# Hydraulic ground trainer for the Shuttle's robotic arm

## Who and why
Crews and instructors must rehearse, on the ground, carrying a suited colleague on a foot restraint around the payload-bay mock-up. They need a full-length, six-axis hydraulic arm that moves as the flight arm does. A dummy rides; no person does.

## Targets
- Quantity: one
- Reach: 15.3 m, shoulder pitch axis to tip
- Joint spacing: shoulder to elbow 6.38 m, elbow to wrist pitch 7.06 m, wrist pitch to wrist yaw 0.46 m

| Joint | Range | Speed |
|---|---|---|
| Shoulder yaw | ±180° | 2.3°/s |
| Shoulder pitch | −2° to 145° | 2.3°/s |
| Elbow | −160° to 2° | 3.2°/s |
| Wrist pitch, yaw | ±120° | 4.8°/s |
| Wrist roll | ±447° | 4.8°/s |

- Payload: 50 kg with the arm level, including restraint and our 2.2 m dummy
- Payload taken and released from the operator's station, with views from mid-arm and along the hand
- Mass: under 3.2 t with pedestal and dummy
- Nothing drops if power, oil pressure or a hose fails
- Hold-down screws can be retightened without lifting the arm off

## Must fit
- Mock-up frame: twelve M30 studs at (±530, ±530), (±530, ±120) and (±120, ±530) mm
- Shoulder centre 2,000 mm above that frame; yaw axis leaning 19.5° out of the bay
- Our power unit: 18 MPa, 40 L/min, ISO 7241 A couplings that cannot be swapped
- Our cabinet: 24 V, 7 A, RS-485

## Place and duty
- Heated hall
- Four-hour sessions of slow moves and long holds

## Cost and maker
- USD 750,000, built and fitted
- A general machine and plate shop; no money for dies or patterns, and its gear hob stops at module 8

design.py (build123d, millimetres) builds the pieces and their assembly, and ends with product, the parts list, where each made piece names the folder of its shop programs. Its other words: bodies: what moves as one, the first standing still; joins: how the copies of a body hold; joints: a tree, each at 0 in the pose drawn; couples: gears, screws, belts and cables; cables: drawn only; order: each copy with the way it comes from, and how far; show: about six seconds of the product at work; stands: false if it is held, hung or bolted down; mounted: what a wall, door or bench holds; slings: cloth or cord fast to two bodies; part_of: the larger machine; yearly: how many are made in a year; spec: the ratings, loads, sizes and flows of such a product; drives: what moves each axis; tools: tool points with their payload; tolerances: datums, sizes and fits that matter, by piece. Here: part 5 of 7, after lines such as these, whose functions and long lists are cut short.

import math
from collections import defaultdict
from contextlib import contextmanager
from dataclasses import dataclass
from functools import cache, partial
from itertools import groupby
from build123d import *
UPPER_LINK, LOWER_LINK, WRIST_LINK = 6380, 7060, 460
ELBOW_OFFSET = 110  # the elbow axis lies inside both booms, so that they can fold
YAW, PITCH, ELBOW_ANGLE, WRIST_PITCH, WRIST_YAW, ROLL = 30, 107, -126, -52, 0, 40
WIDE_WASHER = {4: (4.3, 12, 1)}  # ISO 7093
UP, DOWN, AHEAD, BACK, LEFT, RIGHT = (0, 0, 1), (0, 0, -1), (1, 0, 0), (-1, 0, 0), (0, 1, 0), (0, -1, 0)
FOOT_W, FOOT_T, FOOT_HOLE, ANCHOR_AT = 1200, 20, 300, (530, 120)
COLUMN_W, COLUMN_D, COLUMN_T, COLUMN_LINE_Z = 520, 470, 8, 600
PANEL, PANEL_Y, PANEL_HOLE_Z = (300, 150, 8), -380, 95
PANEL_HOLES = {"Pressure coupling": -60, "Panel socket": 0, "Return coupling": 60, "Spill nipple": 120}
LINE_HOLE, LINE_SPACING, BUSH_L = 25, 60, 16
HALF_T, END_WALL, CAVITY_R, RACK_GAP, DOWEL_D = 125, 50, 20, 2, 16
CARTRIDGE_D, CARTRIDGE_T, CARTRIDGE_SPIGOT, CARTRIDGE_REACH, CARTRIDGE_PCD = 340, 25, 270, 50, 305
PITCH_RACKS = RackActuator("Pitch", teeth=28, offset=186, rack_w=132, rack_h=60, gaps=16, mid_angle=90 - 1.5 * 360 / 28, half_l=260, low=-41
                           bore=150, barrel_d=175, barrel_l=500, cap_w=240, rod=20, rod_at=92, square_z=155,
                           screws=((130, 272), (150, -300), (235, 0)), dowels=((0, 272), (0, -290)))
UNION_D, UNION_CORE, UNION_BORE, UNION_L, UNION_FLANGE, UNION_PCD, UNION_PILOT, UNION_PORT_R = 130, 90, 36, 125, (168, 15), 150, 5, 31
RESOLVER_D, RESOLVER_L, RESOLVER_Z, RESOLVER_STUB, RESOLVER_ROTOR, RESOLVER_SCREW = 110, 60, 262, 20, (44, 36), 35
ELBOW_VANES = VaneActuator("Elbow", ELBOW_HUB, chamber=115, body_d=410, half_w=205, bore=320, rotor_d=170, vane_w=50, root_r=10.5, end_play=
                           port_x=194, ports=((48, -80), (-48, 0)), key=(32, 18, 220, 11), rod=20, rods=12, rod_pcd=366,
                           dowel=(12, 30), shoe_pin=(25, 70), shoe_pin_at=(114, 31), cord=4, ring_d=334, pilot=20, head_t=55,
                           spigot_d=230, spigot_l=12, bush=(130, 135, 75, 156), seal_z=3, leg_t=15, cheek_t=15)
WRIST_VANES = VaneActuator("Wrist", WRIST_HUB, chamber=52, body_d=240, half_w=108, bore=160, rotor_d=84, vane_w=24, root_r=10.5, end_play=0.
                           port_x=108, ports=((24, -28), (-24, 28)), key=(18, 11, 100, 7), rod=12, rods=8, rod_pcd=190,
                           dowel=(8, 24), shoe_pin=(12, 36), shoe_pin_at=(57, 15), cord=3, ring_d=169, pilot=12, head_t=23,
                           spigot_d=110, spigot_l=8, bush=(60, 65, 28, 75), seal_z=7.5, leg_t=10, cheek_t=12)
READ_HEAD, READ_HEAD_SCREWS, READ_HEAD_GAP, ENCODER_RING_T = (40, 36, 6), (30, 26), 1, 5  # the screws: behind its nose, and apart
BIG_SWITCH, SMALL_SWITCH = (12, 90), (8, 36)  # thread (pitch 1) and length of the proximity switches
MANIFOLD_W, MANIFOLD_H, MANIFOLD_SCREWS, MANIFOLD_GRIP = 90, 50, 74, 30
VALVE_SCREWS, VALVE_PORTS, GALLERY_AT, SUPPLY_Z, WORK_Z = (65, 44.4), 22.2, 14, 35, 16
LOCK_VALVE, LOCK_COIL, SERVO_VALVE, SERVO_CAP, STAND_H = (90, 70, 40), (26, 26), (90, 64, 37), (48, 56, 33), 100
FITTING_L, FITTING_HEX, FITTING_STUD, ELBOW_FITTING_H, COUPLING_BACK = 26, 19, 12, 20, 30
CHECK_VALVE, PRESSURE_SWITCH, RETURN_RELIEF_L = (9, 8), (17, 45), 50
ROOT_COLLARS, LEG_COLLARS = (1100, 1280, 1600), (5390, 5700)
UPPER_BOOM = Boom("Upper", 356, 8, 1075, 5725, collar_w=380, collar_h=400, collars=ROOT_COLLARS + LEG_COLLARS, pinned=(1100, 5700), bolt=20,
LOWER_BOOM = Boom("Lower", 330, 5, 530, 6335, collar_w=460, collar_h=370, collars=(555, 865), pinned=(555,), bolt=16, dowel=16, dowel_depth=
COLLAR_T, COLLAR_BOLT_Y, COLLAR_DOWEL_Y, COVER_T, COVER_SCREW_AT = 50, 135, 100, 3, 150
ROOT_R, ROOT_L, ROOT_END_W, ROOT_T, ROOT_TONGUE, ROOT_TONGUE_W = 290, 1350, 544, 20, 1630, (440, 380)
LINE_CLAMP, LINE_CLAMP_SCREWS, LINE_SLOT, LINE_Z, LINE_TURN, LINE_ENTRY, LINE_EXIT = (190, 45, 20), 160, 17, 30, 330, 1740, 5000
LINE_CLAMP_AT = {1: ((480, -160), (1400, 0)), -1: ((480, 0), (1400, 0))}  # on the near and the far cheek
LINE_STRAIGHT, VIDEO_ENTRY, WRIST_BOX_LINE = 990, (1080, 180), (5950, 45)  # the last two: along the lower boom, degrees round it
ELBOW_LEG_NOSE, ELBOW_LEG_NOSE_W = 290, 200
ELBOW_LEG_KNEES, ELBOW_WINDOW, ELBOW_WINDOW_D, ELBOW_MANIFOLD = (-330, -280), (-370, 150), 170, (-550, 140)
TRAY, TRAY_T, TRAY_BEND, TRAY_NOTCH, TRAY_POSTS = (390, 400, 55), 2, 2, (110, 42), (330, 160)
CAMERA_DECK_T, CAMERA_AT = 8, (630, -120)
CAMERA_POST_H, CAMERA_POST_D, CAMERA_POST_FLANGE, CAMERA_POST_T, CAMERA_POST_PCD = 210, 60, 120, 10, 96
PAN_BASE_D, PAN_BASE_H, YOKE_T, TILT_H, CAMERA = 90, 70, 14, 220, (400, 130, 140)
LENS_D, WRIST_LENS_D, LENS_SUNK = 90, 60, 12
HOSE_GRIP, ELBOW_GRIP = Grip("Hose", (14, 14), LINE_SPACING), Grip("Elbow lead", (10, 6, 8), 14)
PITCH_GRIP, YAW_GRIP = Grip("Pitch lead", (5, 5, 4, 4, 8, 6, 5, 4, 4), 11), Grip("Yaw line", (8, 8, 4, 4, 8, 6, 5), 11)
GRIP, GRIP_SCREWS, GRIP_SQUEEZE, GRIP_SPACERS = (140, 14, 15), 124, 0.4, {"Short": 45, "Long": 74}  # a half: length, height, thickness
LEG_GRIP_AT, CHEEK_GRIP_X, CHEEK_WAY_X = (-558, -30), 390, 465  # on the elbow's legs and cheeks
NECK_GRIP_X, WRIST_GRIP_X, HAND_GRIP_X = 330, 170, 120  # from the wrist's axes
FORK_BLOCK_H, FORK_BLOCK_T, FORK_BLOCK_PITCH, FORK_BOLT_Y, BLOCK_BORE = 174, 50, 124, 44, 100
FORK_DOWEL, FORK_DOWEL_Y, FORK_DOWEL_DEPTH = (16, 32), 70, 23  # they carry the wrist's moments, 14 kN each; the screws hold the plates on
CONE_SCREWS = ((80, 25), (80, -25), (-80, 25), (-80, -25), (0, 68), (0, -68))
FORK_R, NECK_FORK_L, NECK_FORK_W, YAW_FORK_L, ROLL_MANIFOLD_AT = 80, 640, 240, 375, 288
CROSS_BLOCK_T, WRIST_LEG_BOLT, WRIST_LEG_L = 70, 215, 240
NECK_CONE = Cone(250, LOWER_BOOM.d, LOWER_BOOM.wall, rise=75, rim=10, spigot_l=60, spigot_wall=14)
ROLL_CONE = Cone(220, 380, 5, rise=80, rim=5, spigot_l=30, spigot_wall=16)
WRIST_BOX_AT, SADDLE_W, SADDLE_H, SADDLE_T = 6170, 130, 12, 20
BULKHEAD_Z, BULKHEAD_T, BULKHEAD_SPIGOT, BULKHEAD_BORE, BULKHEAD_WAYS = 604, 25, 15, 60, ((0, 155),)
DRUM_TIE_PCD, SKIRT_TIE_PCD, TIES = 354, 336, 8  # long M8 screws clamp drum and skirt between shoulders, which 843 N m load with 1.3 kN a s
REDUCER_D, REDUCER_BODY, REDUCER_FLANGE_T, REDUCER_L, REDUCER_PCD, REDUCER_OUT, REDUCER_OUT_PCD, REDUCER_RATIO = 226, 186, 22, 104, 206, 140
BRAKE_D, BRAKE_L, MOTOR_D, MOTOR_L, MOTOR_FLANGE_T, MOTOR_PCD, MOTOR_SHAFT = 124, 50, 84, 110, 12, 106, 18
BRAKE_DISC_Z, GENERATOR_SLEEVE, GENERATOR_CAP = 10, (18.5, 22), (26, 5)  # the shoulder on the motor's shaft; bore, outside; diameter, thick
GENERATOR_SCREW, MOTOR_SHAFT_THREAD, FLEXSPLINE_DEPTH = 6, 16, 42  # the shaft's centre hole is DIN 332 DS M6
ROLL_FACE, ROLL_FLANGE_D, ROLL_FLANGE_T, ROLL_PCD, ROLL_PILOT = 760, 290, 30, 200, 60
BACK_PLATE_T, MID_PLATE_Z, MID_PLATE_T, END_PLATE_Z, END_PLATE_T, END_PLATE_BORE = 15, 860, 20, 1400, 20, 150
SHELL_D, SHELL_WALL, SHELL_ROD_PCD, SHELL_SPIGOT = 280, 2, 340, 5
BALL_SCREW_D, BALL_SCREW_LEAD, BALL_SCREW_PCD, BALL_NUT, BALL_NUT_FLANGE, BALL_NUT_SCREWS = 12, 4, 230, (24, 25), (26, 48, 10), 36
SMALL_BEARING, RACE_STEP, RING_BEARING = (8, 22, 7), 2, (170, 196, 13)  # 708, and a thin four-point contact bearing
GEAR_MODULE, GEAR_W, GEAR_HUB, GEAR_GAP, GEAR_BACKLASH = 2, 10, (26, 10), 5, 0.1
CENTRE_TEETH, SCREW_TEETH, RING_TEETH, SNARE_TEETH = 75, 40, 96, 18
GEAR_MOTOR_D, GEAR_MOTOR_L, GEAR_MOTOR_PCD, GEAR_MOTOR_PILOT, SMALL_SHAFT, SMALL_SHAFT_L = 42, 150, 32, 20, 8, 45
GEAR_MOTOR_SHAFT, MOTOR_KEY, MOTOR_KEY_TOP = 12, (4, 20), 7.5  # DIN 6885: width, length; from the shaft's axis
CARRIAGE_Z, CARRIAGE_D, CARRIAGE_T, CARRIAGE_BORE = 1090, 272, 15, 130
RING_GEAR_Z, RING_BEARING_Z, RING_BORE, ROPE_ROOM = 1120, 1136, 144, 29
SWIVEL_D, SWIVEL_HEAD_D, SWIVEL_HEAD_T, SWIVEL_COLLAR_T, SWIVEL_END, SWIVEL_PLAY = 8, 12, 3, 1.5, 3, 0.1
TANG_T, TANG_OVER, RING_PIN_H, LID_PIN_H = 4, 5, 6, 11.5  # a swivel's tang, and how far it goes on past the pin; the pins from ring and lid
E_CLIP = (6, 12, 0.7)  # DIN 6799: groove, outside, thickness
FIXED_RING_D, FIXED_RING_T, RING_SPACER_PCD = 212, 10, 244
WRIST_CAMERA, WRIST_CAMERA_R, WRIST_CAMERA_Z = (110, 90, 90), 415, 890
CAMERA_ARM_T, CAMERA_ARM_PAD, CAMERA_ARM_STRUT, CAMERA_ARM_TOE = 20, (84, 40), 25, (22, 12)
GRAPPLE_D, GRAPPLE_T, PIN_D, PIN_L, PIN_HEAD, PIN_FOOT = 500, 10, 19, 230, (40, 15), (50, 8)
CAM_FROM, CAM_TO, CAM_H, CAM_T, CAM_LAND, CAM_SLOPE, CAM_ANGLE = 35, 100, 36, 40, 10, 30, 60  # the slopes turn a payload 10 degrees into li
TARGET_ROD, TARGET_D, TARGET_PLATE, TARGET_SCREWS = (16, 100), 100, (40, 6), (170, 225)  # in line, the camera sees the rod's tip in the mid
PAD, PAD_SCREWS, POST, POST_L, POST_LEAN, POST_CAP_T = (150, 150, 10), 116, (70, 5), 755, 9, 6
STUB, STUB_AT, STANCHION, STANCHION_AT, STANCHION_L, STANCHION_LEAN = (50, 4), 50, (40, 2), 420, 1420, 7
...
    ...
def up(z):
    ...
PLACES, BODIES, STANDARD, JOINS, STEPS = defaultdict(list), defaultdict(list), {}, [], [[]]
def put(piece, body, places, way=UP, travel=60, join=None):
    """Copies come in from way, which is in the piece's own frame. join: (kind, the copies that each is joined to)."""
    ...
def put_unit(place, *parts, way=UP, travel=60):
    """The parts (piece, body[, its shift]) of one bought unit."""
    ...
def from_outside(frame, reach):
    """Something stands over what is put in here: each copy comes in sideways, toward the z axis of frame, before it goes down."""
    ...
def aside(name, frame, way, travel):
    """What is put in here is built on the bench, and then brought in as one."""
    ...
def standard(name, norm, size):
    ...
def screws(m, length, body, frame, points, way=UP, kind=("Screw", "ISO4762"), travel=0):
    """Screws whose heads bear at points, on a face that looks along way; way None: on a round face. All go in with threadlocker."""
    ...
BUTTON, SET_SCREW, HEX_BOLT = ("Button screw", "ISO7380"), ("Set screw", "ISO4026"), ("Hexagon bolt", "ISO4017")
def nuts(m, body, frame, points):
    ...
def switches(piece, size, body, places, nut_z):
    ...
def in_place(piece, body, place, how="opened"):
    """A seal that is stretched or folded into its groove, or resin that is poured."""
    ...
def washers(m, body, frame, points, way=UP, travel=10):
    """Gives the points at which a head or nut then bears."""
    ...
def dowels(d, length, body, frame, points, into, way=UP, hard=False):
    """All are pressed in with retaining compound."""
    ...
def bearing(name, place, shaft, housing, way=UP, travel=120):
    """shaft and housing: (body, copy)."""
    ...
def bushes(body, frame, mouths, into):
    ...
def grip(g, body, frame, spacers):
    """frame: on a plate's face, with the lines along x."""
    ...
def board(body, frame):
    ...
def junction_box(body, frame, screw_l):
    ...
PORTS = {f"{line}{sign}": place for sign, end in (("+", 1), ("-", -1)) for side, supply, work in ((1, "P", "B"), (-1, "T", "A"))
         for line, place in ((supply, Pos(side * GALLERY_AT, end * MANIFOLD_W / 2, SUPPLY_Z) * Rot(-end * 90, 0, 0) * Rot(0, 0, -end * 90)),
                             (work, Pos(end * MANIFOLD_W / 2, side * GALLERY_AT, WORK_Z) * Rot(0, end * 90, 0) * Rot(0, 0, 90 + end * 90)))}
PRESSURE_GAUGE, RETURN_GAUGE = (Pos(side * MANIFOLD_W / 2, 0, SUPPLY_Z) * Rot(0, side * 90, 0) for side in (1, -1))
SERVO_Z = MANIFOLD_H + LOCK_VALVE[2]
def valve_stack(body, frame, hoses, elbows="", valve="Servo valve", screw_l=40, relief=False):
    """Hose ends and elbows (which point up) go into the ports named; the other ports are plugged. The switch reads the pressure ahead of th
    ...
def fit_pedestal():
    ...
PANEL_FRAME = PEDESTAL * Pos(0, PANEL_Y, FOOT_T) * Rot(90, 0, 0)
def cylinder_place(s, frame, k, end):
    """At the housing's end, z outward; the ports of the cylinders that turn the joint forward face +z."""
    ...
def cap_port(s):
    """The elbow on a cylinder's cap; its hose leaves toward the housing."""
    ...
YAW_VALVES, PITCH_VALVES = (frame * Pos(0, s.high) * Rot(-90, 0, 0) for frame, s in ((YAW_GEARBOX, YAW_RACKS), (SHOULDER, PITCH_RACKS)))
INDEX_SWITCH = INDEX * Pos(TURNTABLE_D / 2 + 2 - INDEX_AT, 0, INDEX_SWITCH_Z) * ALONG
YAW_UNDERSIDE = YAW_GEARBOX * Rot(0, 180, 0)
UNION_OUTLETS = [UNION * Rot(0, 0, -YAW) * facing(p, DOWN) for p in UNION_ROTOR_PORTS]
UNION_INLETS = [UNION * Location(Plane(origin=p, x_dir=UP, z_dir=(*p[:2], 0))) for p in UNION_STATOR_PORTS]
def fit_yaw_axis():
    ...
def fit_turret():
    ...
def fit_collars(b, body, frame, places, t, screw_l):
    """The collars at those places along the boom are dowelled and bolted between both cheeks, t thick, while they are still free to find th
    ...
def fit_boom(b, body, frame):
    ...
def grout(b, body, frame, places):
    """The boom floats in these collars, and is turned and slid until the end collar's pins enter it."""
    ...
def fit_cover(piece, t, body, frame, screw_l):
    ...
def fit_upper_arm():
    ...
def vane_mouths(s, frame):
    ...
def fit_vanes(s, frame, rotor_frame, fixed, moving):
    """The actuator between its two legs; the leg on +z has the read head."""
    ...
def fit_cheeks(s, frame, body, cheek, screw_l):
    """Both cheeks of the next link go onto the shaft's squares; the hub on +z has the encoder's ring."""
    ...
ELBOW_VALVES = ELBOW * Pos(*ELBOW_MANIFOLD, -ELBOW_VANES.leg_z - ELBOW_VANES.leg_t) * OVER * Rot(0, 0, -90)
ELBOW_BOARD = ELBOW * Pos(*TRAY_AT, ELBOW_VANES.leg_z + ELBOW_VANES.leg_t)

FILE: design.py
LEG_GRIP = ELBOW_GRIP, "upper arm", ELBOW * Pos(*LEG_GRIP_AT, ELBOW_VANES.leg_z + ELBOW_VANES.leg_t) * Rot(0, 0, 90), None
FAR_CHEEK = LOWER * up(-ELBOW_VANES.cheek_z - ELBOW_VANES.cheek_t)
NEAR_CHEEK_GRIP = ELBOW_GRIP, "lower arm", LOWER * Pos(CHEEK_GRIP_X, ELBOW_OFFSET, ELBOW_VANES.cheek_z) * Rot(0, 180, 0), "Short"
FAR_CHEEK_GRIP = HOSE_GRIP, "lower arm", FAR_CHEEK * Pos(CHEEK_GRIP_X, ELBOW_OFFSET) * OVER, "Short"

def fit_elbow():
    s = ELBOW_VANES
    with aside("elbow actuator", ELBOW, AHEAD, TRAY[0] + ELBOW_LEG_NOSE + 20):
        fit_vanes(s, ELBOW, LOWER * Rot(0, 0, 90), "upper arm", "lower arm")
        fit_collars(UPPER_BOOM, "upper arm", UPPER, LEG_COLLARS, s.leg_t, 55)
    grout(UPPER_BOOM, "upper arm", UPPER, LEG_COLLARS)
    valve_stack("upper arm", ELBOW_VALVES, "A+ B+ P+ T+ P- T-")
    board("upper arm", ELBOW_BOARD)
    grip(*LEG_GRIP)
    for side in BOTH_SIDES:
        leg = ELBOW * Pos(*TRAY_AT) * side * up(s.leg_z + s.leg_t)
        put("Tray spacer", "upper arm", [leg * Pos(p) for p in grid(*TRAY_POSTS)], travel=10)
        put("Elbow tray", "upper arm", leg * up(TRAY[2] + 1) * OVER, DOWN, TRAY[2] + 5)
        screws(6, 70, "upper arm", leg, grid(*TRAY_POSTS, TRAY[2] + 1))
        fit_cover("Upper cover", COVER_T, "upper arm", ELBOW * Pos(*TRAY_AT) * side * Pos(0, UPPER_BOOM.collar_h / 2) * Rot(-90, 0, 0), 16)
    fit_cheeks(s, LOWER, "lower arm", "Elbow cheek", 45)
    bushes("lower arm", FAR_CHEEK, [(DOWN, p) for p in CHEEK_WAYS], "Elbow cheek-2")
    grip(*NEAR_CHEEK_GRIP)
    grip(*FAR_CHEEK_GRIP)


def fit_cone(piece, body, frame):
    """A cone with the fork block under it."""
    put(piece, body, frame)
    put("Fork block", body, frame * up(-FORK_BLOCK_T), DOWN, 10)
    screws(12, 65, body, frame, level(CONE_SCREWS, -FORK_BLOCK_T), DOWN)


NECK_BLOCK = NECK * Pos(-NECK_FORK_L, 0) * Rot(0, -90, 0)


def fit_lower_arm():
    b, s, line = LOWER_BOOM, ELBOW_VANES, LOWER * Pos(0, ELBOW_OFFSET)
    fit_collars(b, "lower arm", line, b.collars, s.cheek_t, 45)
    with aside("lower boom", LOWER, AHEAD, 500):
        fit_boom(b, "lower arm", line)
    grout(b, "lower arm", line, b.collars)
    fit_cover("Lower cover", COVER_T, "lower arm", line * Pos(sum(b.collars) / 2, -b.collar_h / 2) * Rot(90, 0, 0), 16)
    fit_cover("Camera deck", CAMERA_DECK_T, "lower arm", CAMERA_DECK, 20)
    put("Camera post", "lower arm", CAMERA_POST, travel=10)
    screws(6, 16, "lower arm", CAMERA_POST, ring(CAMERA_POST_PCD, 4, CAMERA_POST_T, 45))
    head = PAN.inverse() * TILT
    put_unit(PAN, ("Pan base", "lower arm"), ("Pan yoke", "camera yoke"), ("Elbow camera", "camera", head),
             ("Elbow camera window", "camera", head * Pos(CAMERA[0] / 2 - LENS_SUNK, 0) * ALONG), travel=30)
    with aside("neck", NECK, AHEAD, NECK_CONE.spigot_l + 5):
        fit_cone("Neck cone", "lower arm", NECK_BLOCK)
    screws(10, 20, "lower arm", NECK_BLOCK, neck_screws(b.d, NECK_SCREW_Z), None, BUTTON)
    put("Box saddle", "lower arm", [line * Pos(WRIST_BOX_AT + (side * BOX_SCREWS - SADDLE_T) / 2, 0) * ALONG for side in (1, -1)], LEFT, 20)
    junction_box("lower arm", WRIST_BOX, 25)


# ---- Wrist
PITCH_VANES = WRIST * HALF_TURN
WRIST_PITCH_VALVES = PITCH_VANES * Pos(0, WRIST_VANES.half_w) * Rot(-90, 0, 0)
VALVE_STAND = PITCH_VANES * Pos(WRIST_VANES.half_w, 0) * ALONG
WRIST_YAW_VALVES = VALVE_STAND * up(STAND_H)
FORK_FACE, LEG_FACE = up(WRIST_VANES.cheek_z + WRIST_VANES.cheek_t), up(WRIST_VANES.leg_z + WRIST_VANES.leg_t)
ROLL_VALVES = HAND * OVER * FORK_FACE * Pos(ROLL_MANIFOLD_AT, 0)
NEAR_PITCH_GRIPS, FAR_PITCH_GRIPS = (((g, "lower arm", NECK * side * FORK_FACE * Pos(-NECK_GRIP_X, 0), "Short"), (g, "wrist", WRIST * side * LEG_FACE * Pos(WRIST_GRIP_X, 0), "Long"))
                                     for g, side in zip((PITCH_GRIP, HOSE_GRIP), BOTH_SIDES))
YAW_GRIPS = (YAW_GRIP, "wrist", YAW_AXIS * OVER * LEG_FACE * Pos(-WRIST_GRIP_X, 0), "Long"), (YAW_GRIP, "hand", HAND * OVER * FORK_FACE * Pos(HAND_GRIP_X, 0), "Short")
ROLL_BLOCK, BULKHEAD = TOOL * up(YAW_FORK_L), TOOL * up(BULKHEAD_Z)
ROLL_MOTOR, REDUCER = BULKHEAD * up(-BRAKE_L), BULKHEAD * up(BULKHEAD_T)
ROLL_FLANGE = EFFECTOR * up(ROLL_FACE - ROLL_FLANGE_T)


def bolt_plates(body, frame, x, z, block=None):
    """Both forks or legs, whose outer faces lie at z, to a block at x; block: the copy, where it takes dowels."""
    for side in BOTH_SIDES:
        if block:
            dowels(*FORK_DOWEL, body, frame * side, fork_dowels(x, z - FORK_DOWEL[1]), block, hard=True)
        screws(16, 40, body, frame * side, washers(16, body, frame * side, collar_bolts([x], 0, z, FORK_BOLT_Y)))


def bolt_forks(body, frame, length, block=None):
    """To the block at their end, or without one to the spacing block before it."""
    bolt_plates(body, frame, length - FORK_BLOCK_T / 2 - (0 if block else FORK_BLOCK_PITCH), FORK_FACE.position.Z, block)


def fit_wrist():
    s, neck, inner = WRIST_VANES, NECK * HALF_TURN, up(-FORK_BLOCK_T - FORK_BLOCK_PITCH)
    with aside("wrist", NECK, AHEAD, FORK_BLOCK_T + 5):
        fit_vanes(s, PITCH_VANES, neck, "wrist", "lower arm")
        cross = put("Cross block", "wrist", WRIST * Pos(WRIST_LINK / 2, 0) * ALONG, travel=CROSS_BLOCK_T)
        with aside("wrist yaw actuator", WRIST, AHEAD, CROSS_BLOCK_T):
            fit_vanes(s, YAW_AXIS, HAND, "wrist", "hand")
        for frame in (PITCH_VANES, YAW_AXIS):
            bolt_plates("wrist", frame, -WRIST_LEG_BOLT, LEG_FACE.position.Z, cross)
        valve_stack("wrist", WRIST_PITCH_VALVES, "A- B- P+ T+ P- T-", valve="Small servo valve")
        put("Valve stand", "wrist", VALVE_STAND, travel=10)
        valve_stack("wrist", WRIST_YAW_VALVES, "A+ B- P+ T+ P- T-", valve="White servo valve", screw_l=140)
        fit_cheeks(s, neck, "lower arm", "Neck fork", 35)
        fit_cheeks(s, HAND, "hand", "Yaw fork", 35)
        for body, frame, block, length in (("lower arm", neck, NECK_BLOCK, NECK_FORK_L), ("hand", HAND, ROLL_BLOCK, YAW_FORK_L)):
            put("Fork block", body, block * inner, UP, FORK_BLOCK_T + FORK_BLOCK_PITCH + 5)
            bolt_forks(body, frame, length)
    bolt_forks("lower arm", neck, NECK_FORK_L, "Fork block-1")
    for place in (*NEAR_PITCH_GRIPS, *FAR_PITCH_GRIPS, *YAW_GRIPS):
        grip(*place)


def fit_roll_motor():
    """The wave generator comes loose with its reducer. On the motor's shaft, it is turned slowly into the flexspline, with the brake released."""
    cap = REDUCER * up(WAVE_GENERATOR[1])
    with aside("roll motor", ROLL_MOTOR, DOWN, BULKHEAD_T + FLEXSPLINE_DEPTH):
        put_unit(ROLL_MOTOR, ("Roll motor", "hand"), ("Roll motor shaft", "roll rotor"))
        put_unit(ROLL_MOTOR, ("Brake housing", "hand"), ("Brake disc", "roll rotor"), travel=110)
        put("Generator sleeve", "roll rotor", ROLL_MOTOR * up(BRAKE_DISC_Z + BRAKE_DISC[1]), travel=80)
        put("Wave generator", "roll rotor", REDUCER, travel=30)
        put("Generator cap", "roll rotor", cap, travel=10)
        screws(GENERATOR_SCREW, 20, "roll rotor", cap, [(0, 0, GENERATOR_CAP[1])])  # medium threadlocker holds it, whichever way the motor turns
    screws(8, 75, "hand", ROLL_MOTOR, level(MOTOR_SCREWS, -MOTOR_FLANGE_T), DOWN)


def fit_roll_unit():
    c = ROLL_CONE
    with aside("roll unit", TOOL, UP, FORK_BLOCK_T + 5):
        fit_cone("Roll cone", "hand", ROLL_BLOCK)
        put("Roll drum", "hand", TOOL * up(DRUM_Z), travel=c.spigot_l + 5)
        with aside("roll drive", TOOL, UP, DRUM_END - DRUM_Z + 30):
            put("Bulkhead", "hand", BULKHEAD)
            put_unit(REDUCER, ("Reducer housing", "hand"), ("Reducer output", "tool", Rot(0, 0, ROLL)), travel=10)
            screws(10, 40, "hand", REDUCER, level(REDUCER_SCREWS, REDUCER_FLANGE_T))
            fit_roll_motor()
            put("Hose end", "hand", [ROLL_MOTOR * facing(p, DOWN) for p in MOTOR_PORTS], travel=15)
            put_unit(REDUCER, ("Slip ring stator", "hand"), ("Slip ring rotor", "tool", Rot(0, 0, ROLL)), travel=REDUCER_L + 5)
            screws(5, 35, "hand", BULKHEAD, SLIP_RING_SCREWS, DOWN)
            flange = put("Roll flange", "tool", ROLL_FLANGE, travel=10)
            screws(16, 30, "tool", ROLL_FLANGE, ring(REDUCER_OUT_PCD, 8, ROLL_FLANGE_T - 17))
            screws(5, 30, "tool", ROLL_FLANGE, level(SLIP_RING_DRIVERS, ROLL_FLANGE_T - 6))
            dowels(12, 30, "tool", ROLL_FLANGE, level([ROLL_DOWEL], ROLL_FLANGE_T - 18), flange)
        screws(8, 160, "hand", BULKHEAD, ties(DRUM_TIE_PCD, BULKHEAD_T))
    bolt_forks("hand", HAND, YAW_FORK_L, "Fork block-4")
    valve_stack("hand", ROLL_VALVES, "A- B- P- T- T+", valve="Small servo valve")


# ---- End effector
MID_PLATE, CARRIAGE, TIP = EFFECTOR * up(MID_PLATE_Z), EFFECTOR * up(CARRIAGE_Z), EFFECTOR * up(TIP_Z)
CARRIAGE_MOTOR, EFFECTOR_BOARD = EFFECTOR * up(SHELL_Z) * OVER, EFFECTOR * up(ROLL_FACE + BACK_PLATE_T)
SKIRT = EFFECTOR * up(SKIRT_Z)
SCREW_AXES = [EFFECTOR * Rot(0, 0, 120 * k) * Pos(BALL_SCREW_PCD / 2, 0) for k in range(3)]
SNARE_EYES = [EFFECTOR * Pos(p) * OVER for p in level(SNARE_SWITCHES, RING_GEAR_Z - 1)]
PAYLOAD_EYES = [EFFECTOR * Pos(p) * OVER for p in level(PAYLOAD_SWITCHES, TIP_Z - 1)]


def fit_gear(piece, body, place, way=UP, seat=MOTOR_KEY_TOP):
    """seat: how far from the axis its set screw bears."""
    put(piece, body, place, way, 30)
    length = math.floor(GEAR_HUB[0] / 2 - seat)
    screws(4, length, body, place, [(seat + length, 0, GEAR_W + GEAR_HUB[1] / 2)], AHEAD, SET_SCREW)


def swivel_place(end, z):
    """Under or over a rope's end, and turned the way the rope leaves."""
    return Pos(end.origin.X, end.origin.Y, z) * Rot(0, 0, math.degrees(math.atan2(end.x_dir.Y, end.x_dir.X)))


def fit_carriage():
    motor, turn = CARRIAGE * SNARE_MOTOR, Rot(0, 0, 180 / SNARE_TEETH)
    put("Carriage", "carriage", CARRIAGE)
    put_unit(motor, ("Gear motor", "carriage"), ("Gear motor shaft", "snare pinion", turn), way=DOWN, travel=SMALL_SHAFT_L + 5)
    screws(4, 25, "carriage", motor, level(GEAR_MOTOR_SCREWS, CARRIAGE_T))
    fit_gear("Snare pinion", "snare pinion", motor * up(RING_GEAR_Z + GEAR_W - CARRIAGE_Z) * turn * OVER, DOWN)
    switches("Limit switch", SMALL_SWITCH, "carriage", SNARE_EYES, RING_GEAR_Z - 1 - CARRIAGE_Z)
    put("Ring spacer", "carriage", [CARRIAGE * Pos(p) for p in level(RING_SPACERS, CARRIAGE_T)], travel=10)
    with aside("snare rings", EFFECTOR, UP, 30):
        cup = put("Fixed ring", "carriage", EFFECTOR * up(RING_BEARING_Z))
        (ring_end, lid_end), turns = rope_ends(), [EFFECTOR * Rot(0, 0, angle) for angle in SNARE_ANGLES]
        in_lid = [turn * swivel_place(lid_end, RING_LID_Z) * OVER for turn in turns]
        swivels = [put("Lid swivel", f"lid swivel {k + 1}", place, travel=FIXED_RING_T + SWIVEL_END + 5) for k, place in enumerate(in_lid)]
        for k, place in enumerate(in_lid):
            put(standard("E-clip", "DIN6799", E_CLIP[0]), f"lid swivel {k + 1}", place * up(CLIP_GROOVE[3] - E_CLIP[2]), BACK, 10)
        inner, _ = bearing("Ring bearing", EFFECTOR * up(RING_BEARING_Z), ("snare ring", None), ("carriage", cup), DOWN, 25)
        keepers = level(RING_KEEPERS, RING_BEARING_Z - WIDE_WASHER[4][2])
        put("Wide washer M4", "carriage", [EFFECTOR * Pos(p) for p in keepers], DOWN, 10)
        screws(4, 12, "carriage", EFFECTOR, keepers, DOWN, BUTTON)
        JOINS.append([inner, put("Turning ring", "snare ring", EFFECTOR * up(RING_GEAR_Z), DOWN, 40), "press"])
        swivels += [put("Ring swivel", f"ring swivel {k + 1}", turn * swivel_place(ring_end, RING_GEAR_Z), DOWN, RING_SWIVEL_PIN + TANG_OVER + 5) for k, turn in enumerate(turns)]
        ropes = [in_place("Snare rope", "carriage", turn, "threaded") for k, turn in enumerate(turns)]
        JOINS.extend([rope, swivel, "linked"] for rope, swivel in zip(2 * ropes, swivels))
    screws(6, 55, "carriage", EFFECTOR, level(RING_SPACERS, RING_BEARING_Z + FIXED_RING_T))
    for k, axis in enumerate(SCREW_AXES):
        put_unit(axis, ("Ball nut", "carriage", up(CARRIAGE_Z)), ("Ball screw", f"ball screw {k + 1}", up(SHELL_Z) * SCREW_TURN), way=DOWN, travel=END_PLATE_Z - CARRIAGE_Z + 15)
    screws(4, 20, "carriage", CARRIAGE, level(BALL_NUT_HOLES, -BALL_NUT_FLANGE[2]), DOWN)


SCREW_TURN = Rot(0, 0, 180 / SCREW_TEETH)


def fit_effector():
    gears = up(MID_PLATE_Z - GEAR_GAP)
    put("Back plate", "tool", EFFECTOR * up(ROLL_FACE), travel=15)
    screws(10, 30, "tool", EFFECTOR_BOARD, ROLL_SCREWS)
    board("tool", EFFECTOR_BOARD)
    put("Skirt", "tool", SKIRT, travel=ROLL_FACE + BACK_PLATE_T - SKIRT_Z + 20)
    put(standard("Camera gland", "GLAND", "M12"), "tool", SKIRT * facing(CAMERA_GLAND, BACK), travel=15)
    with aside("end effector", EFFECTOR, UP, 60):
        put("Mid plate", "tool", MID_PLATE)
        put_unit(CARRIAGE_MOTOR, ("Gear motor", "tool"), ("Gear motor shaft", "centre gear"), way=DOWN, travel=SMALL_SHAFT_L + 5)
        screws(4, 30, "tool", MID_PLATE, GEAR_MOTOR_SCREWS, DOWN)
        put("Stop post", "tool", [EFFECTOR * Pos(p) for p in level(RING_SPACERS, SHELL_Z)], travel=10)
        screws(6, 30, "tool", MID_PLATE, RING_SPACERS, DOWN)
        put("Wave spring", "tool", [axis * up(SHELL_Z - FLOATING_SEAT[1]) for axis in SCREW_AXES], travel=15)
        rings = [bearing("Screw bearing", axis * up(SHELL_Z - SMALL_BEARING[2]), (f"ball screw {k + 1}", None), ("tool", None), travel=15)[0] for k, axis in enumerate(SCREW_AXES)]
        with aside("carriage", EFFECTOR, UP, SMALL_SHAFT_L + 10):
            fit_carriage()
        fit_gear("Centre gear", "centre gear", EFFECTOR * gears * OVER)
        for k, axis in enumerate(SCREW_AXES):
            fit_gear("Screw gear", f"ball screw {k + 1}", axis * gears * SCREW_TURN * OVER, seat=3 * SMALL_SHAFT / 8)
        put("Shell", "tool", EFFECTOR * up(SHELL_Z), travel=END_PLATE_Z - SHELL_Z + 15)
        with aside("end plate", EFFECTOR, UP, 15):
            plate = put("End plate", "tool", TIP * OVER)
            rings += [bearing("Screw bearing", axis * up(END_PLATE_Z + SMALL_BEARING[2]) * OVER, (f"ball screw {k + 1}", None), ("tool", plate), travel=15)[0] for k, axis in enumerate(SCREW_AXES)]
            switches("Limit switch", SMALL_SWITCH, "tool", PAYLOAD_EYES, END_PLATE_T - 1)
        JOINS.extend([inner, f"Ball screw-{k % 3 + 1}", "press"] for k, inner in enumerate(rings))
        put("Shell tie rod", "tool", [TIP * Pos(p) for p in level(SHELL_RODS, -2 - SHELL_ROD_L)], DOWN, SHELL_ROD_L)
        nuts(8, "tool", MID_PLATE * OVER, SHELL_RODS)
    with from_outside(EFFECTOR, SHELL_D / 2):
        screws(8, 120, "tool", MID_PLATE, ties(SKIRT_TIE_PCD, MID_PLATE_T))
    with aside("wrist camera", CAMERA_ARM, LEFT, 10):
        put("Camera arm", "tool", CAMERA_ARM)
        put_unit(SMALL_CAMERA, ("Wrist camera", "tool"), ("Wrist camera window", "tool", Pos(WRIST_CAMERA[0] / 2 - LENS_SUNK, 0) * ALONG), travel=10)
        screws(6, 30, "tool", SMALL_CAMERA, level(WRIST_CAMERA_SCREWS, -WRIST_CAMERA[2] / 2 - CAMERA_ARM_T), DOWN)
    for x, length in zip(CAMERA_ARM_SCREWS, (16, 25)):
        screws(5, length, "tool", CAMERA_ARM, [(x, SKIRT_FLAT_R + CAMERA_ARM_TOE[1], CAMERA_ARM_T / 2)], LEFT)


def fit_payload():
    """The closed ropes bear on the pin's head, and so pull the fixture's plate onto the end plate."""
    body, back, stand = "carriage", TIP * OVER, EFFECTOR * RESTRAINT
    with aside("payload", EFFECTOR, UP, PIN_L + 10):
        plate = put("Grapple plate", body, TIP)
        put("Grapple pin", body, back, travel=10)
        dowels(*CAM_DOWEL, body, back, ring(2 * CAM_DOWEL_AT, 3, -GRAPPLE_T, CAM_ANGLE), plate)
        put("Grapple cam", body, [back * Rot(0, 0, CAM_ANGLE + 120 * k) for k in range(3)], travel=CAM_DOWEL[1])
        screws(12, 30, body, TIP, [(0, 0, GRAPPLE_T)])
        screws(6, 20, body, TIP, [p for r in CAM_SCREWS for p in ring(2 * r, 3, GRAPPLE_T, CAM_ANGLE)])
        put("Target plate", body, TIP * up(GRAPPLE_T), travel=10)
        put("Target rod", body, TIP * Pos(*TARGET_AT, GRAPPLE_T) * OVER, travel=10)
        screws(6, 16, body, TIP, level([TARGET_AT, *TARGET_HOLES], GRAPPLE_T + TARGET_PLATE[1]))
        with aside("foot restraint", EFFECTOR, UP, 20):
            pad = put("Post pad", body, TIP * up(GRAPPLE_T))
            post = put("Post", body, EFFECTOR * POST_FRAME, travel=10, join=("weld", pad))
            put("Post cap", body, EFFECTOR * POST_FRAME * up(POST_L), travel=10, join=("weld", post))
            stub = put("Stub", body, stand * Pos(STUB_AT, 0, -RESTRAINT_PLATE[2]) * Rot(0, 180, 0), DOWN, 10, join=("weld", post))
            plate = put("Restraint plate", body, stand * up(-RESTRAINT_PLATE[2]), travel=10, join=("weld", stub))
            put("Stanchion", body, stand * STANCHION_FRAME, travel=10, join=("weld", plate))
        screws(10, 20, body, TIP, grid(PAD_SCREWS, PAD_SCREWS, GRAPPLE_T + PAD[2]))
        put_unit(stand, ("Suit dummy", body), ("Visor", body, VISOR), way=BACK, travel=80)
        screws(10, 30, body, stand, level(BOOT_HOLES, -RESTRAINT_PLATE[2]), DOWN)
        screws(8, 16, body, stand * STANCHION_FRAME, [(STANCHION[1] - STANCHION[0] / 2, 0, CHEST_SCREW_Z)], AHEAD, travel=60)


for fit in (fit_pedestal, fit_yaw_axis, fit_turret, fit_upper_arm, fit_elbow, fit_lower_arm, fit_wrist, fit_roll_unit, fit_effector, fit_payload):
    fit()


# ======================================================================== Hoses and cables
CABLES = []
LINE_LEVEL = FORK_FACE.position.Z + GRIP_SPACERS["Short"] + GRIP[1]  # the wrist's lines pass this far out along each axis
HOSE, WHITE_LINE, LEAD = "#8d8d88 rubber", "#e6e4dc rubber", "black rubber"
WORK_TUBE = "stainless steel"  # 1.5 mm wall and welded ends, between the lock valves and the actuators that have no brake


def on(body, frame, *points):
    return [(body, Vector(spot(frame, *p))) for p in points]


def lay(d, finish, corners, bend=6):
    """A line round its corners, each bent as gently as there is room for, up to so many diameters. Between two bodies it hangs free."""
    through = []
    for body, run in groupby(corners, key=lambda corner: corner[0]):
        points = [p for _, p in run]
        ways = [(b - a).normalized() for a, b in zip(points, points[1:])]
        turns = [0, *(math.tan(math.radians(a.get_angle(b)) / 2) for a, b in zip(ways, ways[1:])), 0]
        room = [min(bend * d, (b - a).length / (s + t + 1e-9)) for a, b, s, t in zip(points, points[1:], turns, turns[1:])]
        laid = [(points[0], ways[0])]
        for p, a, b, turn, r in zip(points[1:], ways, ways[1:], turns[1:], map(min, room, room[1:])):
            middle = [(p + (b - a).normalized() * r * (math.hypot(1, turn) - 1), (a + b).normalized())] if turn > 0.5 else []
            laid += [(p - a * r * turn, a), *middle, (p + b * r * turn, b)]
        laid.append((points[-1], ways[-1]))
        laid = [now for now, before in zip(laid, [None, *laid]) if before is None or (now[0] - before[0]).length > 0.5]
        through += [[body, [round(v, 1) for v in p], [round(v, 3) for v in way]] for p, way in laid]
    CABLES.append({"d": d, "finish": finish, "through": through})


def hose_end(body, place, lead):
    """From a fitting's tip straight out."""
    return on(body, place, (0, 0, FITTING_L), (0, 0, FITTING_L + lead))

def hose_elbow(body, place, lead):
    return on(body, place, (FITTING_L, 0, ELBOW_FITTING_H), (FITTING_L + lead, 0, ELBOW_FITTING_H))


def valve_plug(body, valves, lead=20):
    """Into a servo valve's plug."""
    return on(body, valves * up(SERVO_Z) * Pos(SERVO_PLUG), (0, lead, 0), (0, 0, 0))


def socket(body, frame, end, y, lead=10):
    """From a board's socket straight out; frame: the face that the board's spacers stand on."""
    z = BOARD_SPACER + BOARD[2] + SOCKET_Z
    return on(body, frame, (end * SOCKET_X, y, z), (end * (SOCKET_X + lead), y, z))


def out_of_box(body, box, end, y, lead):
    """From a socket through the gland, in which each lead has its own hole."""
    across, high, _ = gland_way(y)
    way = [(end * (BOX[0] / 2 + x), across, GLAND_Z + high) for x in (-14, GLAND_L, GLAND_L + lead)]
    return socket(body, box * up(BOX_WALL), end, y, 14) + on(body, box, *way)


def through_grip(place, k, before=(), after=()):
    """Line k, straight through its groove; before and after are its next corners: along the groove, and away from the plate."""
    g, body, frame, spacers = place
    z = GRIP_SPACERS.get(spacers, 0) + GRIP[1]
    return on(body, frame, *((x, g.place(k), z + out) for x, out in (*before, (-GRIP[2] / 2, 0), (GRIP[2] / 2, 0), *after)))


def over_wrist_pitch(grips, k):
    """Between the grips it arches out over the axis, and stays low where the hand swings by."""
    return through_grip(grips[0], k, after=((40, 0), (85, 105))) + through_grip(grips[1], k, before=((-110, 30), (-35, 0)))


def over_wrist_yaw(k):
    return through_grip(YAW_GRIPS[0], k, after=((25, 0), (55, 50))) + through_grip(YAW_GRIPS[1], k, before=((-55, 50), (-25, 0)))


def read_head_lead(body, frame, ring_d, angle, z, lead):
    at = frame * read_head_place(ring_d, angle, z) * Pos(READ_HEAD[0], 0, READ_HEAD[2] / 2)
    return on(body, at, (lead, 0, 0), (0, 0, 0))


def vane_read_head(s, body, frame, lead):
    return read_head_lead(body, frame, vane_encoder_d(s), read_head_angle(s), s.leg_z + s.leg_t, lead)


def through_pinion(x, y, top):
    """Through the union and the hollow pinion, with 800 mm in which to twist; y is along the pitch axis."""
    return on("base", BASE, (x, -y, TOP_PLATE_Z - 530), (x, -y, TOP_PLATE_Z - 440)) + on("turret", SHOULDER, (x, TURNTABLE_Z - 40, y), (x, top, y))


def up_the_boom(side, y, high):
    """From the loop round the hub, through both clamps, and inside the upper boom to its tray."""
    z, ((x0, y0), (x1, y1)) = ROOT_Z + ROOT_T + LINE_Z, LINE_CLAMP_AT[side]
    path = ([(x0 - 140, y0 + y - 30, z), (x0 - 40, y0 + y, z), (x0 + 40, y0 + y, z), (LINE_STRAIGHT, y1 + y, z)] if side > 0
            else [(LINE_TURN - y, -220, z), (LINE_TURN - y, y, z)])
    path += [(LINE_ENTRY, y, z), (LINE_ENTRY, y, 90), (LINE_EXIT, y, 90), (LINE_EXIT, y, high), (LINE_EXIT + 200, y, high)]
    return on("upper arm", UPPER, *((x, y, side * z) for x, y, z in path))


def lay_work_tubes(s, frame, valves, body):
    for line, side in (("A", 1), ("B", -1)):
        for sign, end in (("+", 1), ("-", -1)):
            row, z = side * end, side * (s.cap_w / 2 + ELBOW_FITTING_H)
            cap = hose_elbow(body, cylinder_place(s, frame, row < 0, side) * cap_port(s), s.barrel_l - 130)
            across = on(body, frame, (end * (s.half_l + 60), s.high + WORK_Z, z))
            across += on(body, frame, (end * (s.half_l + 60), -s.offset, z)) if row < 0 else []
            lay(10, WORK_TUBE, hose_end(body, valves * PORTS[line + sign], s.half_l - 50) + across + cap[::-1], bend=8.4)


def up_the_column(fitting):
    x = PANEL_HOLES[fitting]
    return on("base", PANEL_FRAME, *((x, PANEL_HOLE_Z, PANEL[2] - COUPLING_BACK - z) for z in (0, 52))) + on("base", PEDESTAL, (x, -306, 750))


def lay_supply(line, k):
    """Pressure (k = 1) or return (k = -1), from manifold to manifold."""
    x, y, beside = k * GALLERY_AT, k * LINE_SPACING / 2, 149 - 12 * k
    notch, hole = PITCH_RACKS.low + 38, FOOT_T + COLUMN_LINE_Z
    lay(14, HOSE, up_the_column("Pressure coupling" if k > 0 else "Return coupling") + on("base", PEDESTAL, (-x, -345, 1060)) + hose_end("base", YAW_VALVES * PORTS[line + "+"], 22)[::-1])
    lay(14, HOSE, hose_elbow("base", YAW_VALVES * PORTS[line + "-"], 170) + on("base", PEDESTAL, (-y, -480, hole), (-y, -120, hole)) + hose_elbow("base", UNION_INLETS[k > 0], 330)[::-1])
    rise = [(0, notch, UNION_PORT_R)] if k > 0 else [(0, TURNTABLE_Z - 170, -UNION_PORT_R), (30, TURNTABLE_Z - 40, -16), (30, notch, -16)]
    lay(14, HOSE, hose_end("yaw pinion", UNION_OUTLETS[k < 0], 60) + on("turret", SHOULDER, (0, YAW_PINION_Z, k * UNION_PORT_R), *rise, (rise[-1][0], notch, 162 + 12 * k))
        + on("turret", SHOULDER, (rise[-1][0] + 50, notch, 162 + 12 * k), (225, notch, 162 + 12 * k), (225, 150, 149 + 12 * k), (225 + 18 * k, PITCH_RACKS.high + SUPPLY_Z + 25 * (k > 0), beside)) + hose_end("turret", PITCH_VALVES * PORTS[line + "-"], beside - 71)[::-1])
    lay(14, WHITE_LINE, hose_end("turret", PITCH_VALVES * PORTS[line + "+"], beside - 71)
        + on("turret", SHOULDER, (225 + 10 * k, PITCH_RACKS.high + SUPPLY_Z, -beside), (225 + 10 * k, -360 + 14 * k, -beside), (225 + 10 * k, -360 + 14 * k, -262), (310, -360 + 14 * k, -262))
        + up_the_boom(-1, y, 232) + hose_end("upper arm", ELBOW_VALVES * PORTS[line + "-"], 150)[::-1])
    row, over_hub, inside = (1 - k) // 2, -ELBOW_VANES.shaft_end - 75, -40 + 12 * k  # its groove; the loop lies outside the far cheek
    lay(14, HOSE, hose_end("upper arm", ELBOW_VALVES * PORTS[line + "+"], 40)
        + on("upper arm", ELBOW, (-330, ELBOW_MANIFOLD[1] + y, over_hub), (-180, ELBOW_MANIFOLD[1] + y, over_hub))
        + through_grip(FAR_CHEEK_GRIP, row, ((-230, 35), (-170, 35), (-50, 0)), ((CHEEK_WAY_X - CHEEK_GRIP_X, 0),))
        + on("lower arm", LOWER, *((CHEEK_WAY_X, ELBOW_OFFSET + y, z) for z in (-ELBOW_VANES.cheek_z - ELBOW_VANES.cheek_t, inside)), (LOWER_LINK - 1100, ELBOW_OFFSET + y, inside))
        + on("lower arm", NECK, (-850, 0, 12 * k), *((-553 + 12 * k, y, z) for y, z in ((0, 12 * k), (165, 12 * k), (165, -LINE_LEVEL), (y, -LINE_LEVEL))))
        + over_wrist_pitch(FAR_PITCH_GRIPS, row)
        + on("wrist", WRIST, (232 - 10 * k, y, -LINE_LEVEL), (232 - 10 * k, 120, -LINE_LEVEL), (232 - 10 * k, 190, -x))
        + hose_end("wrist", WRIST_YAW_VALVES * PORTS[line + "-"], 94)[::-1])
    lay(8, HOSE, hose_end("wrist", WRIST_YAW_VALVES * PORTS[line + "+"], 62 + 25 * (k < 0)) + on("wrist", WRIST, (-70, -143 - 25 * (k < 0), 101))
        + hose_end("wrist", WRIST_PITCH_VALVES * PORTS[line + "-"], 30)[::-1])
    lay(8, HOSE, hose_end("wrist", WRIST_PITCH_VALVES * PORTS[line + "+"], 30)
        + on("wrist", WRIST, (70, -167 - 12 * k, -101), (170, -LINE_LEVEL - 6 * k, -70 - 8 * k), (235, -LINE_LEVEL, YAW_GRIP.place(row))) + over_wrist_yaw(row)
        + on("hand", HAND, *((165 - 6 * k, y, -LINE_LEVEL) for y in (-YAW_GRIP.place(row), 140 + 12 * k))) + hose_end("hand", ROLL_VALVES * PORTS[line + "-"], 69 + 12 * k)[::-1])


def lay_vane_lines():
    """Tubes to the vane actuators. The roll motor, which has a brake, keeps its hoses."""
    for k, line, side in ((0, "B", 1), (1, "A", -1)):
        ports = [vane_mouths(s, frame)[k] for s, frame in ((ELBOW_VANES, ELBOW), (WRIST_VANES, PITCH_VANES), (WRIST_VANES, YAW_AXIS))]
        x = ELBOW_MANIFOLD[0] + side * GALLERY_AT
        lay(10, WORK_TUBE, hose_end("upper arm", ELBOW_VALVES * PORTS[line + "+"], 150) + on("upper arm", ELBOW, (x, 361, -110 * (1 - k))) + hose_end("upper arm", ports[0], 276 + 30 * k)[::-1], bend=7.2)
        lay(8, WORK_TUBE, hose_end("wrist", WRIST_PITCH_VALVES * PORTS[line + "-"], 94) + hose_end("wrist", ports[1], 31)[::-1])
        lay(8, WORK_TUBE, hose_end("wrist", WRIST_YAW_VALVES * PORTS["A+" if side > 0 else "B-"], 28) + on("wrist", WRIST, (-224, 135, -side * 99), (170, 135, -side * 24)) + hose_end("wrist", ports[2], 156)[::-1])
        lay(8, HOSE, hose_end("hand", ROLL_VALVES * PORTS[line + "-"], 40) + on("hand", HAND, (179, -side * 125, -140), (230, -side * 125, side * GALLERY_AT), (ROLL_MANIFOLD_AT, -side * 125, side * GALLERY_AT))
            + hose_end("hand", ROLL_MOTOR * facing(MOTOR_PORTS[k], DOWN), 128)[::-1])


def lay_drains():
    """The roll motor's case drains into the return, which the relief keeps to half of what its shaft seal bears."""
    lay(14, HOSE, hose_end("base", YAW_VALVES * RETURN_GAUGE * up(RETURN_RELIEF_L), 60) + on("base", YAW_VALVES, (-181, -20, 130)) + up_the_column("Spill nipple")[::-1])
    lay(8, HOSE, hose_end("hand", ROLL_VALVES * PORTS["T+"], 85) + on("hand", HAND, (276, -MANIFOLD_W / 2 - FITTING_L - 85, 0))
        + hose_end("hand", ROLL_MOTOR * facing(MOTOR_PORTS[2], DOWN), 142)[::-1])


def lay_lock_leads():
    """Two cores of each valve's cable go on from its plug to the lock valve's coil, and one of them by way of the pressure switch."""
    (_, y, z), x, coil_z = SERVO_PLUG, LOCK_VALVE[0] / 2 + LOCK_COIL[1] / 2, MANIFOLD_H + LOCK_VALVE[2] / 2
    coil_end, switch_end = LOCK_VALVE[0] / 2 + LOCK_COIL[1], MANIFOLD_W / 2 + PRESSURE_SWITCH[1] - 6
    for body, valves in (("base", YAW_VALVES), ("turret", PITCH_VALVES), ("upper arm", ELBOW_VALVES), ("wrist", WRIST_PITCH_VALVES), ("wrist", WRIST_YAW_VALVES), ("hand", ROLL_VALVES)):
        lay(4, LEAD, on(body, valves, (9, y - 6, SERVO_Z + z), (x, y - 6, SERVO_Z + z), (x, y - 6, coil_z), (x, LOCK_COIL[0] / 2, coil_z)))
        lay(3, LEAD, on(body, valves, (coil_end, 0, coil_z), (switch_end, 0, coil_z), (switch_end, 0, SUPPLY_Z + PRESSURE_SWITCH[0] / 2)))


def from_panel(x, top):
    return (on("base", PANEL_FRAME, (x / 2, PANEL_HOLE_Z, PANEL[2] - COUPLING_BACK)) + on("base", PEDESTAL, (x / 2, -200, FOOT_T + PANEL_HOLE_Z), (x, 170, FOOT_T + PANEL_HOLE_Z))
            + through_pinion(x, 0, top))


def round_the_elbow(k):
    """Lead k of the loop that hangs between the grips inside the elbow, and draws out as the elbow opens."""
    x, z = LEG_GRIP_AT[0] - ELBOW_GRIP.place(k), 12 * (2 - k)
    return (on("upper arm", ELBOW, (x, 70 + z, 228)) + through_grip(LEG_GRIP, k, ((-45 - z, 0),), ((30, 0),))[::-1]
            + on("upper arm", ELBOW, (-780, -240, 205 - z), (-750, -440, 185 - z))
            + on("lower arm", LOWER, (720, -230, 165 - z), (330 - 14 * k, -210, 165 - z)) + through_grip(NEAR_CHEEK_GRIP, k, (), ((60 + 14 * k, 0),))[::-1])


def lay_shoulder_leads():
    box, floor, hole = SHOULDER_BOX, PITCH_RACKS.low, FOOT_T + COLUMN_LINE_Z + LINE_SPACING
    lay(10, LEAD, from_panel(-9, floor + 20) + on("turret", SHOULDER, (-45, floor + 20, 70), (-30, floor + 30, 150)) + out_of_box("turret", box, 1, BUS, 34)[::-1])
    lay(10, WHITE_LINE, out_of_box("turret", box, -1, BUS, 32) + on("turret", SHOULDER, (-348, floor + 34, 297), (280, floor + 34, 297))
        + up_the_boom(1, LINE_SPACING / 2, 232) + on("upper arm", ELBOW, (TRAY_AT[0] - 170, ELBOW_OFFSET + 10, 228)) + socket("upper arm", ELBOW_BOARD, -1, BUS, 40)[::-1])
    index = on("base", INDEX_SWITCH, (0, 0, BIG_SWITCH[1]), (0, 0, BIG_SWITCH[1] + 30)) + on("base", BASE, (500, 330, YAW_PINION_Z - 160), (400, -320, TOP_PLATE_Z - 120))
    valve = valve_plug("base", YAW_VALVES, 150)[::-1]
    head = read_head_lead("base", YAW_UNDERSIDE, YAW_ENCODER_D, 0, HALF_T + CARTRIDGE_T, 18)[::-1] + on("base", BASE, (162, 0, TOP_PLATE_Z - 200), (40, -60, TOP_PLATE_Z - 500))
    for start, y, socket_y, rise in (
            (valve + on("base", PEDESTAL, (5, -370, hole - 4), (5, -100, hole - 4), (0, 120, hole - 50)), -11, -BRIDGE, 64),
            (index + on("base", PEDESTAL, (-5, -400, hole + 4), (-5, -200, hole + 4)), 11, INPUT, 52),
            (head, 0, -INPUT, 58)):
        lay(5, LEAD, start + through_pinion(0, y, floor + rise) + on("turret", SHOULDER, (-96 + rise, floor + rise, 120), *([(20 - rise, floor + rise + 15, 200)] if socket_y < 0 else []))
            + out_of_box("turret", box, 1, socket_y, 28 if socket_y == -INPUT else 16)[::-1])
    lay(5, LEAD, valve_plug("turret", PITCH_VALVES, 106)[::-1] + on("turret", SHOULDER, (-215, 400, -150), (-215, -340, -150), (-360, -360, -140)) + out_of_box("turret", box, -1, BRIDGE, 44)[::-1])
    for side in (1, -1):
        z = side * (RESOLVER_Z + RESOLVER_L / 2)
        lay(5, LEAD, on("turret", SHOULDER, (0, -RESOLVER_D / 2, z), (0, floor + 80 if side > 0 else floor + 10, z), *([(-333, floor + 80, z), (-333, floor + 80, 214)] if side > 0 else [(-375, floor + 10, -130)]))
            + out_of_box("turret", box, -1, -side * INPUT, 38 - 21 * side)[::-1])


def through_lower_boom(entry, *radii):
    at, angle = entry
    return on("lower arm", LOWER * Pos(at, ELBOW_OFFSET) * ALONG, *(polar(r, angle) for r in radii))


def over_the_wrist(k):
    """Lead k, over the pitch axis and round the wrist's corner."""
    y, x = PITCH_GRIP.place(k), WRIST_GRIP_X + 25 + 7.5 * k
    lead = on("lower arm", NECK, (-420, y, LINE_LEVEL)) + over_wrist_pitch(NEAR_PITCH_GRIPS, k)
    return lead + on("wrist", WRIST, (x, y, LINE_LEVEL), (x, -70, LINE_LEVEL), (x, -LINE_LEVEL, 70)) if k < len(YAW_GRIP.lines) else lead


def to_the_hand(k):
    """On over the yaw axis."""
    return (over_the_wrist(k) + on("wrist", WRIST, (WRIST_GRIP_X + 25 + 7.5 * k, -LINE_LEVEL, YAW_GRIP.place(k))) + over_wrist_yaw(k)
            + on("hand", HAND, (HAND_GRIP_X + 90 - 10 * k, -YAW_GRIP.place(k), -LINE_LEVEL)))


def into_the_cone(k, x, y, z):
    """Round the fork's edge, between its blocks at x, and through the cone's hole at y and z."""
    side = -82 - 9 * k
    return to_the_hand(k) + on("hand", HAND, (HAND_GRIP_X + 90 - 10 * k, side, -LINE_LEVEL), (x, side, -100), (x, side, z), (x, y, z), (410, y, z))


def to_slip_ring(k, x, z, way):
    """way: its place in the bulkhead's hole."""
    hole = [a + b for a, b in zip(BULKHEAD_WAYS[0], way)]
    return into_the_cone(k, x, -24, z) + on("hand", TOOL, (*hole, 500), (*hole, BULKHEAD_Z + BULKHEAD_T))


def lay_elbow_leads():
    board_lead = partial(socket, "upper arm", ELBOW_BOARD, 1)
    tray_end, (x, y), axis = TRAY_AT[0] + TRAY[0] / 2 + 10, ELBOW_WINDOW, LOWER_LINK - 1300
    plug = on("lower arm", PAN, (-PAN_BASE_D / 2 - 60, 0, PAN_BASE_H / 2), (-PAN_BASE_D / 2, 0, PAN_BASE_H / 2))

    def from_grip(k, x):
        return round_the_elbow(k) + through_grip(NEAR_CHEEK_GRIP, k, ((CHEEK_GRIP_X - x, 0),))[:1]

    def to_camera(k):
        return on("lower arm", LOWER, (455 - 14 * k, 400, 150)) + [(body, p + Vector(aim(PAN)) * 14 * k) for body, p in plug]

    lay(5, LEAD, board_lead(BRIDGE, 60) + on("upper arm", ELBOW, (x - 10, y + 40, 225), (x - 10, y + 40, -300)) + valve_plug("upper arm", ELBOW_VALVES, 90))
    lay(4, LEAD, board_lead(INPUT, 60) + on("upper arm", ELBOW, (-620, 160, 222), (x, 250, 215), (-280, 190, 211)) + vane_read_head(ELBOW_VANES, "upper arm", ELBOW, 100))
    lay(10, WHITE_LINE, board_lead(BUS, 60) + on("upper arm", ELBOW, (tray_end, ELBOW_OFFSET, 228)) + from_grip(0, 430)
        + on("lower arm", LOWER, (530, ELBOW_OFFSET, 100), (axis, ELBOW_OFFSET + 90, 20)) + through_lower_boom(WRIST_BOX_LINE, 90, LOWER_BOOM.d / 2, 235)
        + out_of_box("lower arm", WRIST_BOX, -1, BUS, WRIST_BOX_AT - BOX[0] / 2 - GLAND_L - WRIST_BOX_LINE[0])[::-1])
    lay(6, WHITE_LINE, board_lead(-INPUT, 60) + on("upper arm", ELBOW, (tray_end, ELBOW_OFFSET - 20, 228)) + from_grip(1, 455) + to_camera(0))
    lay(8, WHITE_LINE, from_panel(9, PITCH_RACKS.low + 20) + on("turret", SHOULDER, (42, PITCH_RACKS.low + 14, 90), (42, PITCH_RACKS.low + 14, 262), (280, PITCH_RACKS.low + 14, 262))
        + up_the_boom(1, -LINE_SPACING / 2, 238) + on("upper arm", ELBOW, (tray_end - 30, ELBOW_OFFSET - 40, 238)) + from_grip(2, 441) + to_camera(1))
    lay(6, WHITE_LINE, to_camera(-1)[::-1][:2] + on("lower arm", LOWER, (525, 400, 0), (950, 350, 100), (VIDEO_ENTRY[0], ELBOW_OFFSET + 90, 200))
        + through_lower_boom(VIDEO_ENTRY, 200, LOWER_BOOM.d / 2, 120) + on("lower arm", LOWER, (1400, ELBOW_OFFSET - 30, 90), (axis, ELBOW_OFFSET - 30, 20))
        + on("lower arm", NECK, (-850, -15, 28), (-555, 0, 28), (-555, 150, 40), (-555, 139, LINE_LEVEL)) + to_slip_ring(5, 304, 15, (3, 5)))


def lay_wrist_leads():
    def from_box(end, y, k):
        lead = 40 + 0.6 * y
        back = on("lower arm", WRIST_BOX, *((x, -100 - 6 * k, 10 * k) for x in (-BOX[0] / 2 - GLAND_L - lead, BOX[0] / 2))) if end < 0 else []
        return out_of_box("lower arm", WRIST_BOX, end, y, lead) + back + on("lower arm", NECK, (-620, 190 + PITCH_GRIP.place(k), LINE_LEVEL))

    s = WRIST_VANES
    lay(5, LEAD, from_box(1, -BRIDGE, 0) + over_the_wrist(0) + on("wrist", WRIST, (180, -250, 20), (100, -252, -70)) + valve_plug("wrist", WRIST_PITCH_VALVES, 26))
    lay(5, LEAD, from_box(-1, -BRIDGE, 1) + over_the_wrist(1) + on("wrist", WRIST, (202, -215, 45), (130, -215, 85), (-352, -200, 85)) + valve_plug("wrist", WRIST_YAW_VALVES, 60))
    lay(4, LEAD, from_box(-1, BRIDGE, 2) + into_the_cone(2, 314, 0, 31) + on("hand", ROLL_MOTOR * Pos(BRAKE_LEAD), (30, 0, -120), (30, 0, 0), (0, 0, 0)))
    lay(4, LEAD, from_box(-1, -INPUT, 3) + to_slip_ring(3, 290, -26, (-6, 2)))
    lay(8, LEAD, from_box(1, BUS, 4) + to_slip_ring(4, 290, -15, (1, -5)), bend=4)
    lay(5, LEAD, from_box(1, BRIDGE, 6) + to_the_hand(6) + on("hand", HAND, (150, -100, -215)) + valve_plug("hand", ROLL_VALVES, 70))
    lay(4, LEAD, from_box(1, -INPUT, 7) + over_the_wrist(7) + on("wrist", WRIST, (200, 33, LINE_LEVEL), (200, 33, 135), (150, 10, 125)) + vane_read_head(s, "wrist", PITCH_VANES, 45))
    lay(4, LEAD, from_box(1, INPUT, 8) + over_the_wrist(8) + on("wrist", WRIST, (215, 44, LINE_LEVEL), (215, 110, 170), (280, 135, 100), (312, 135, -61)) + vane_read_head(s, "wrist", YAW_AXIS, 63))
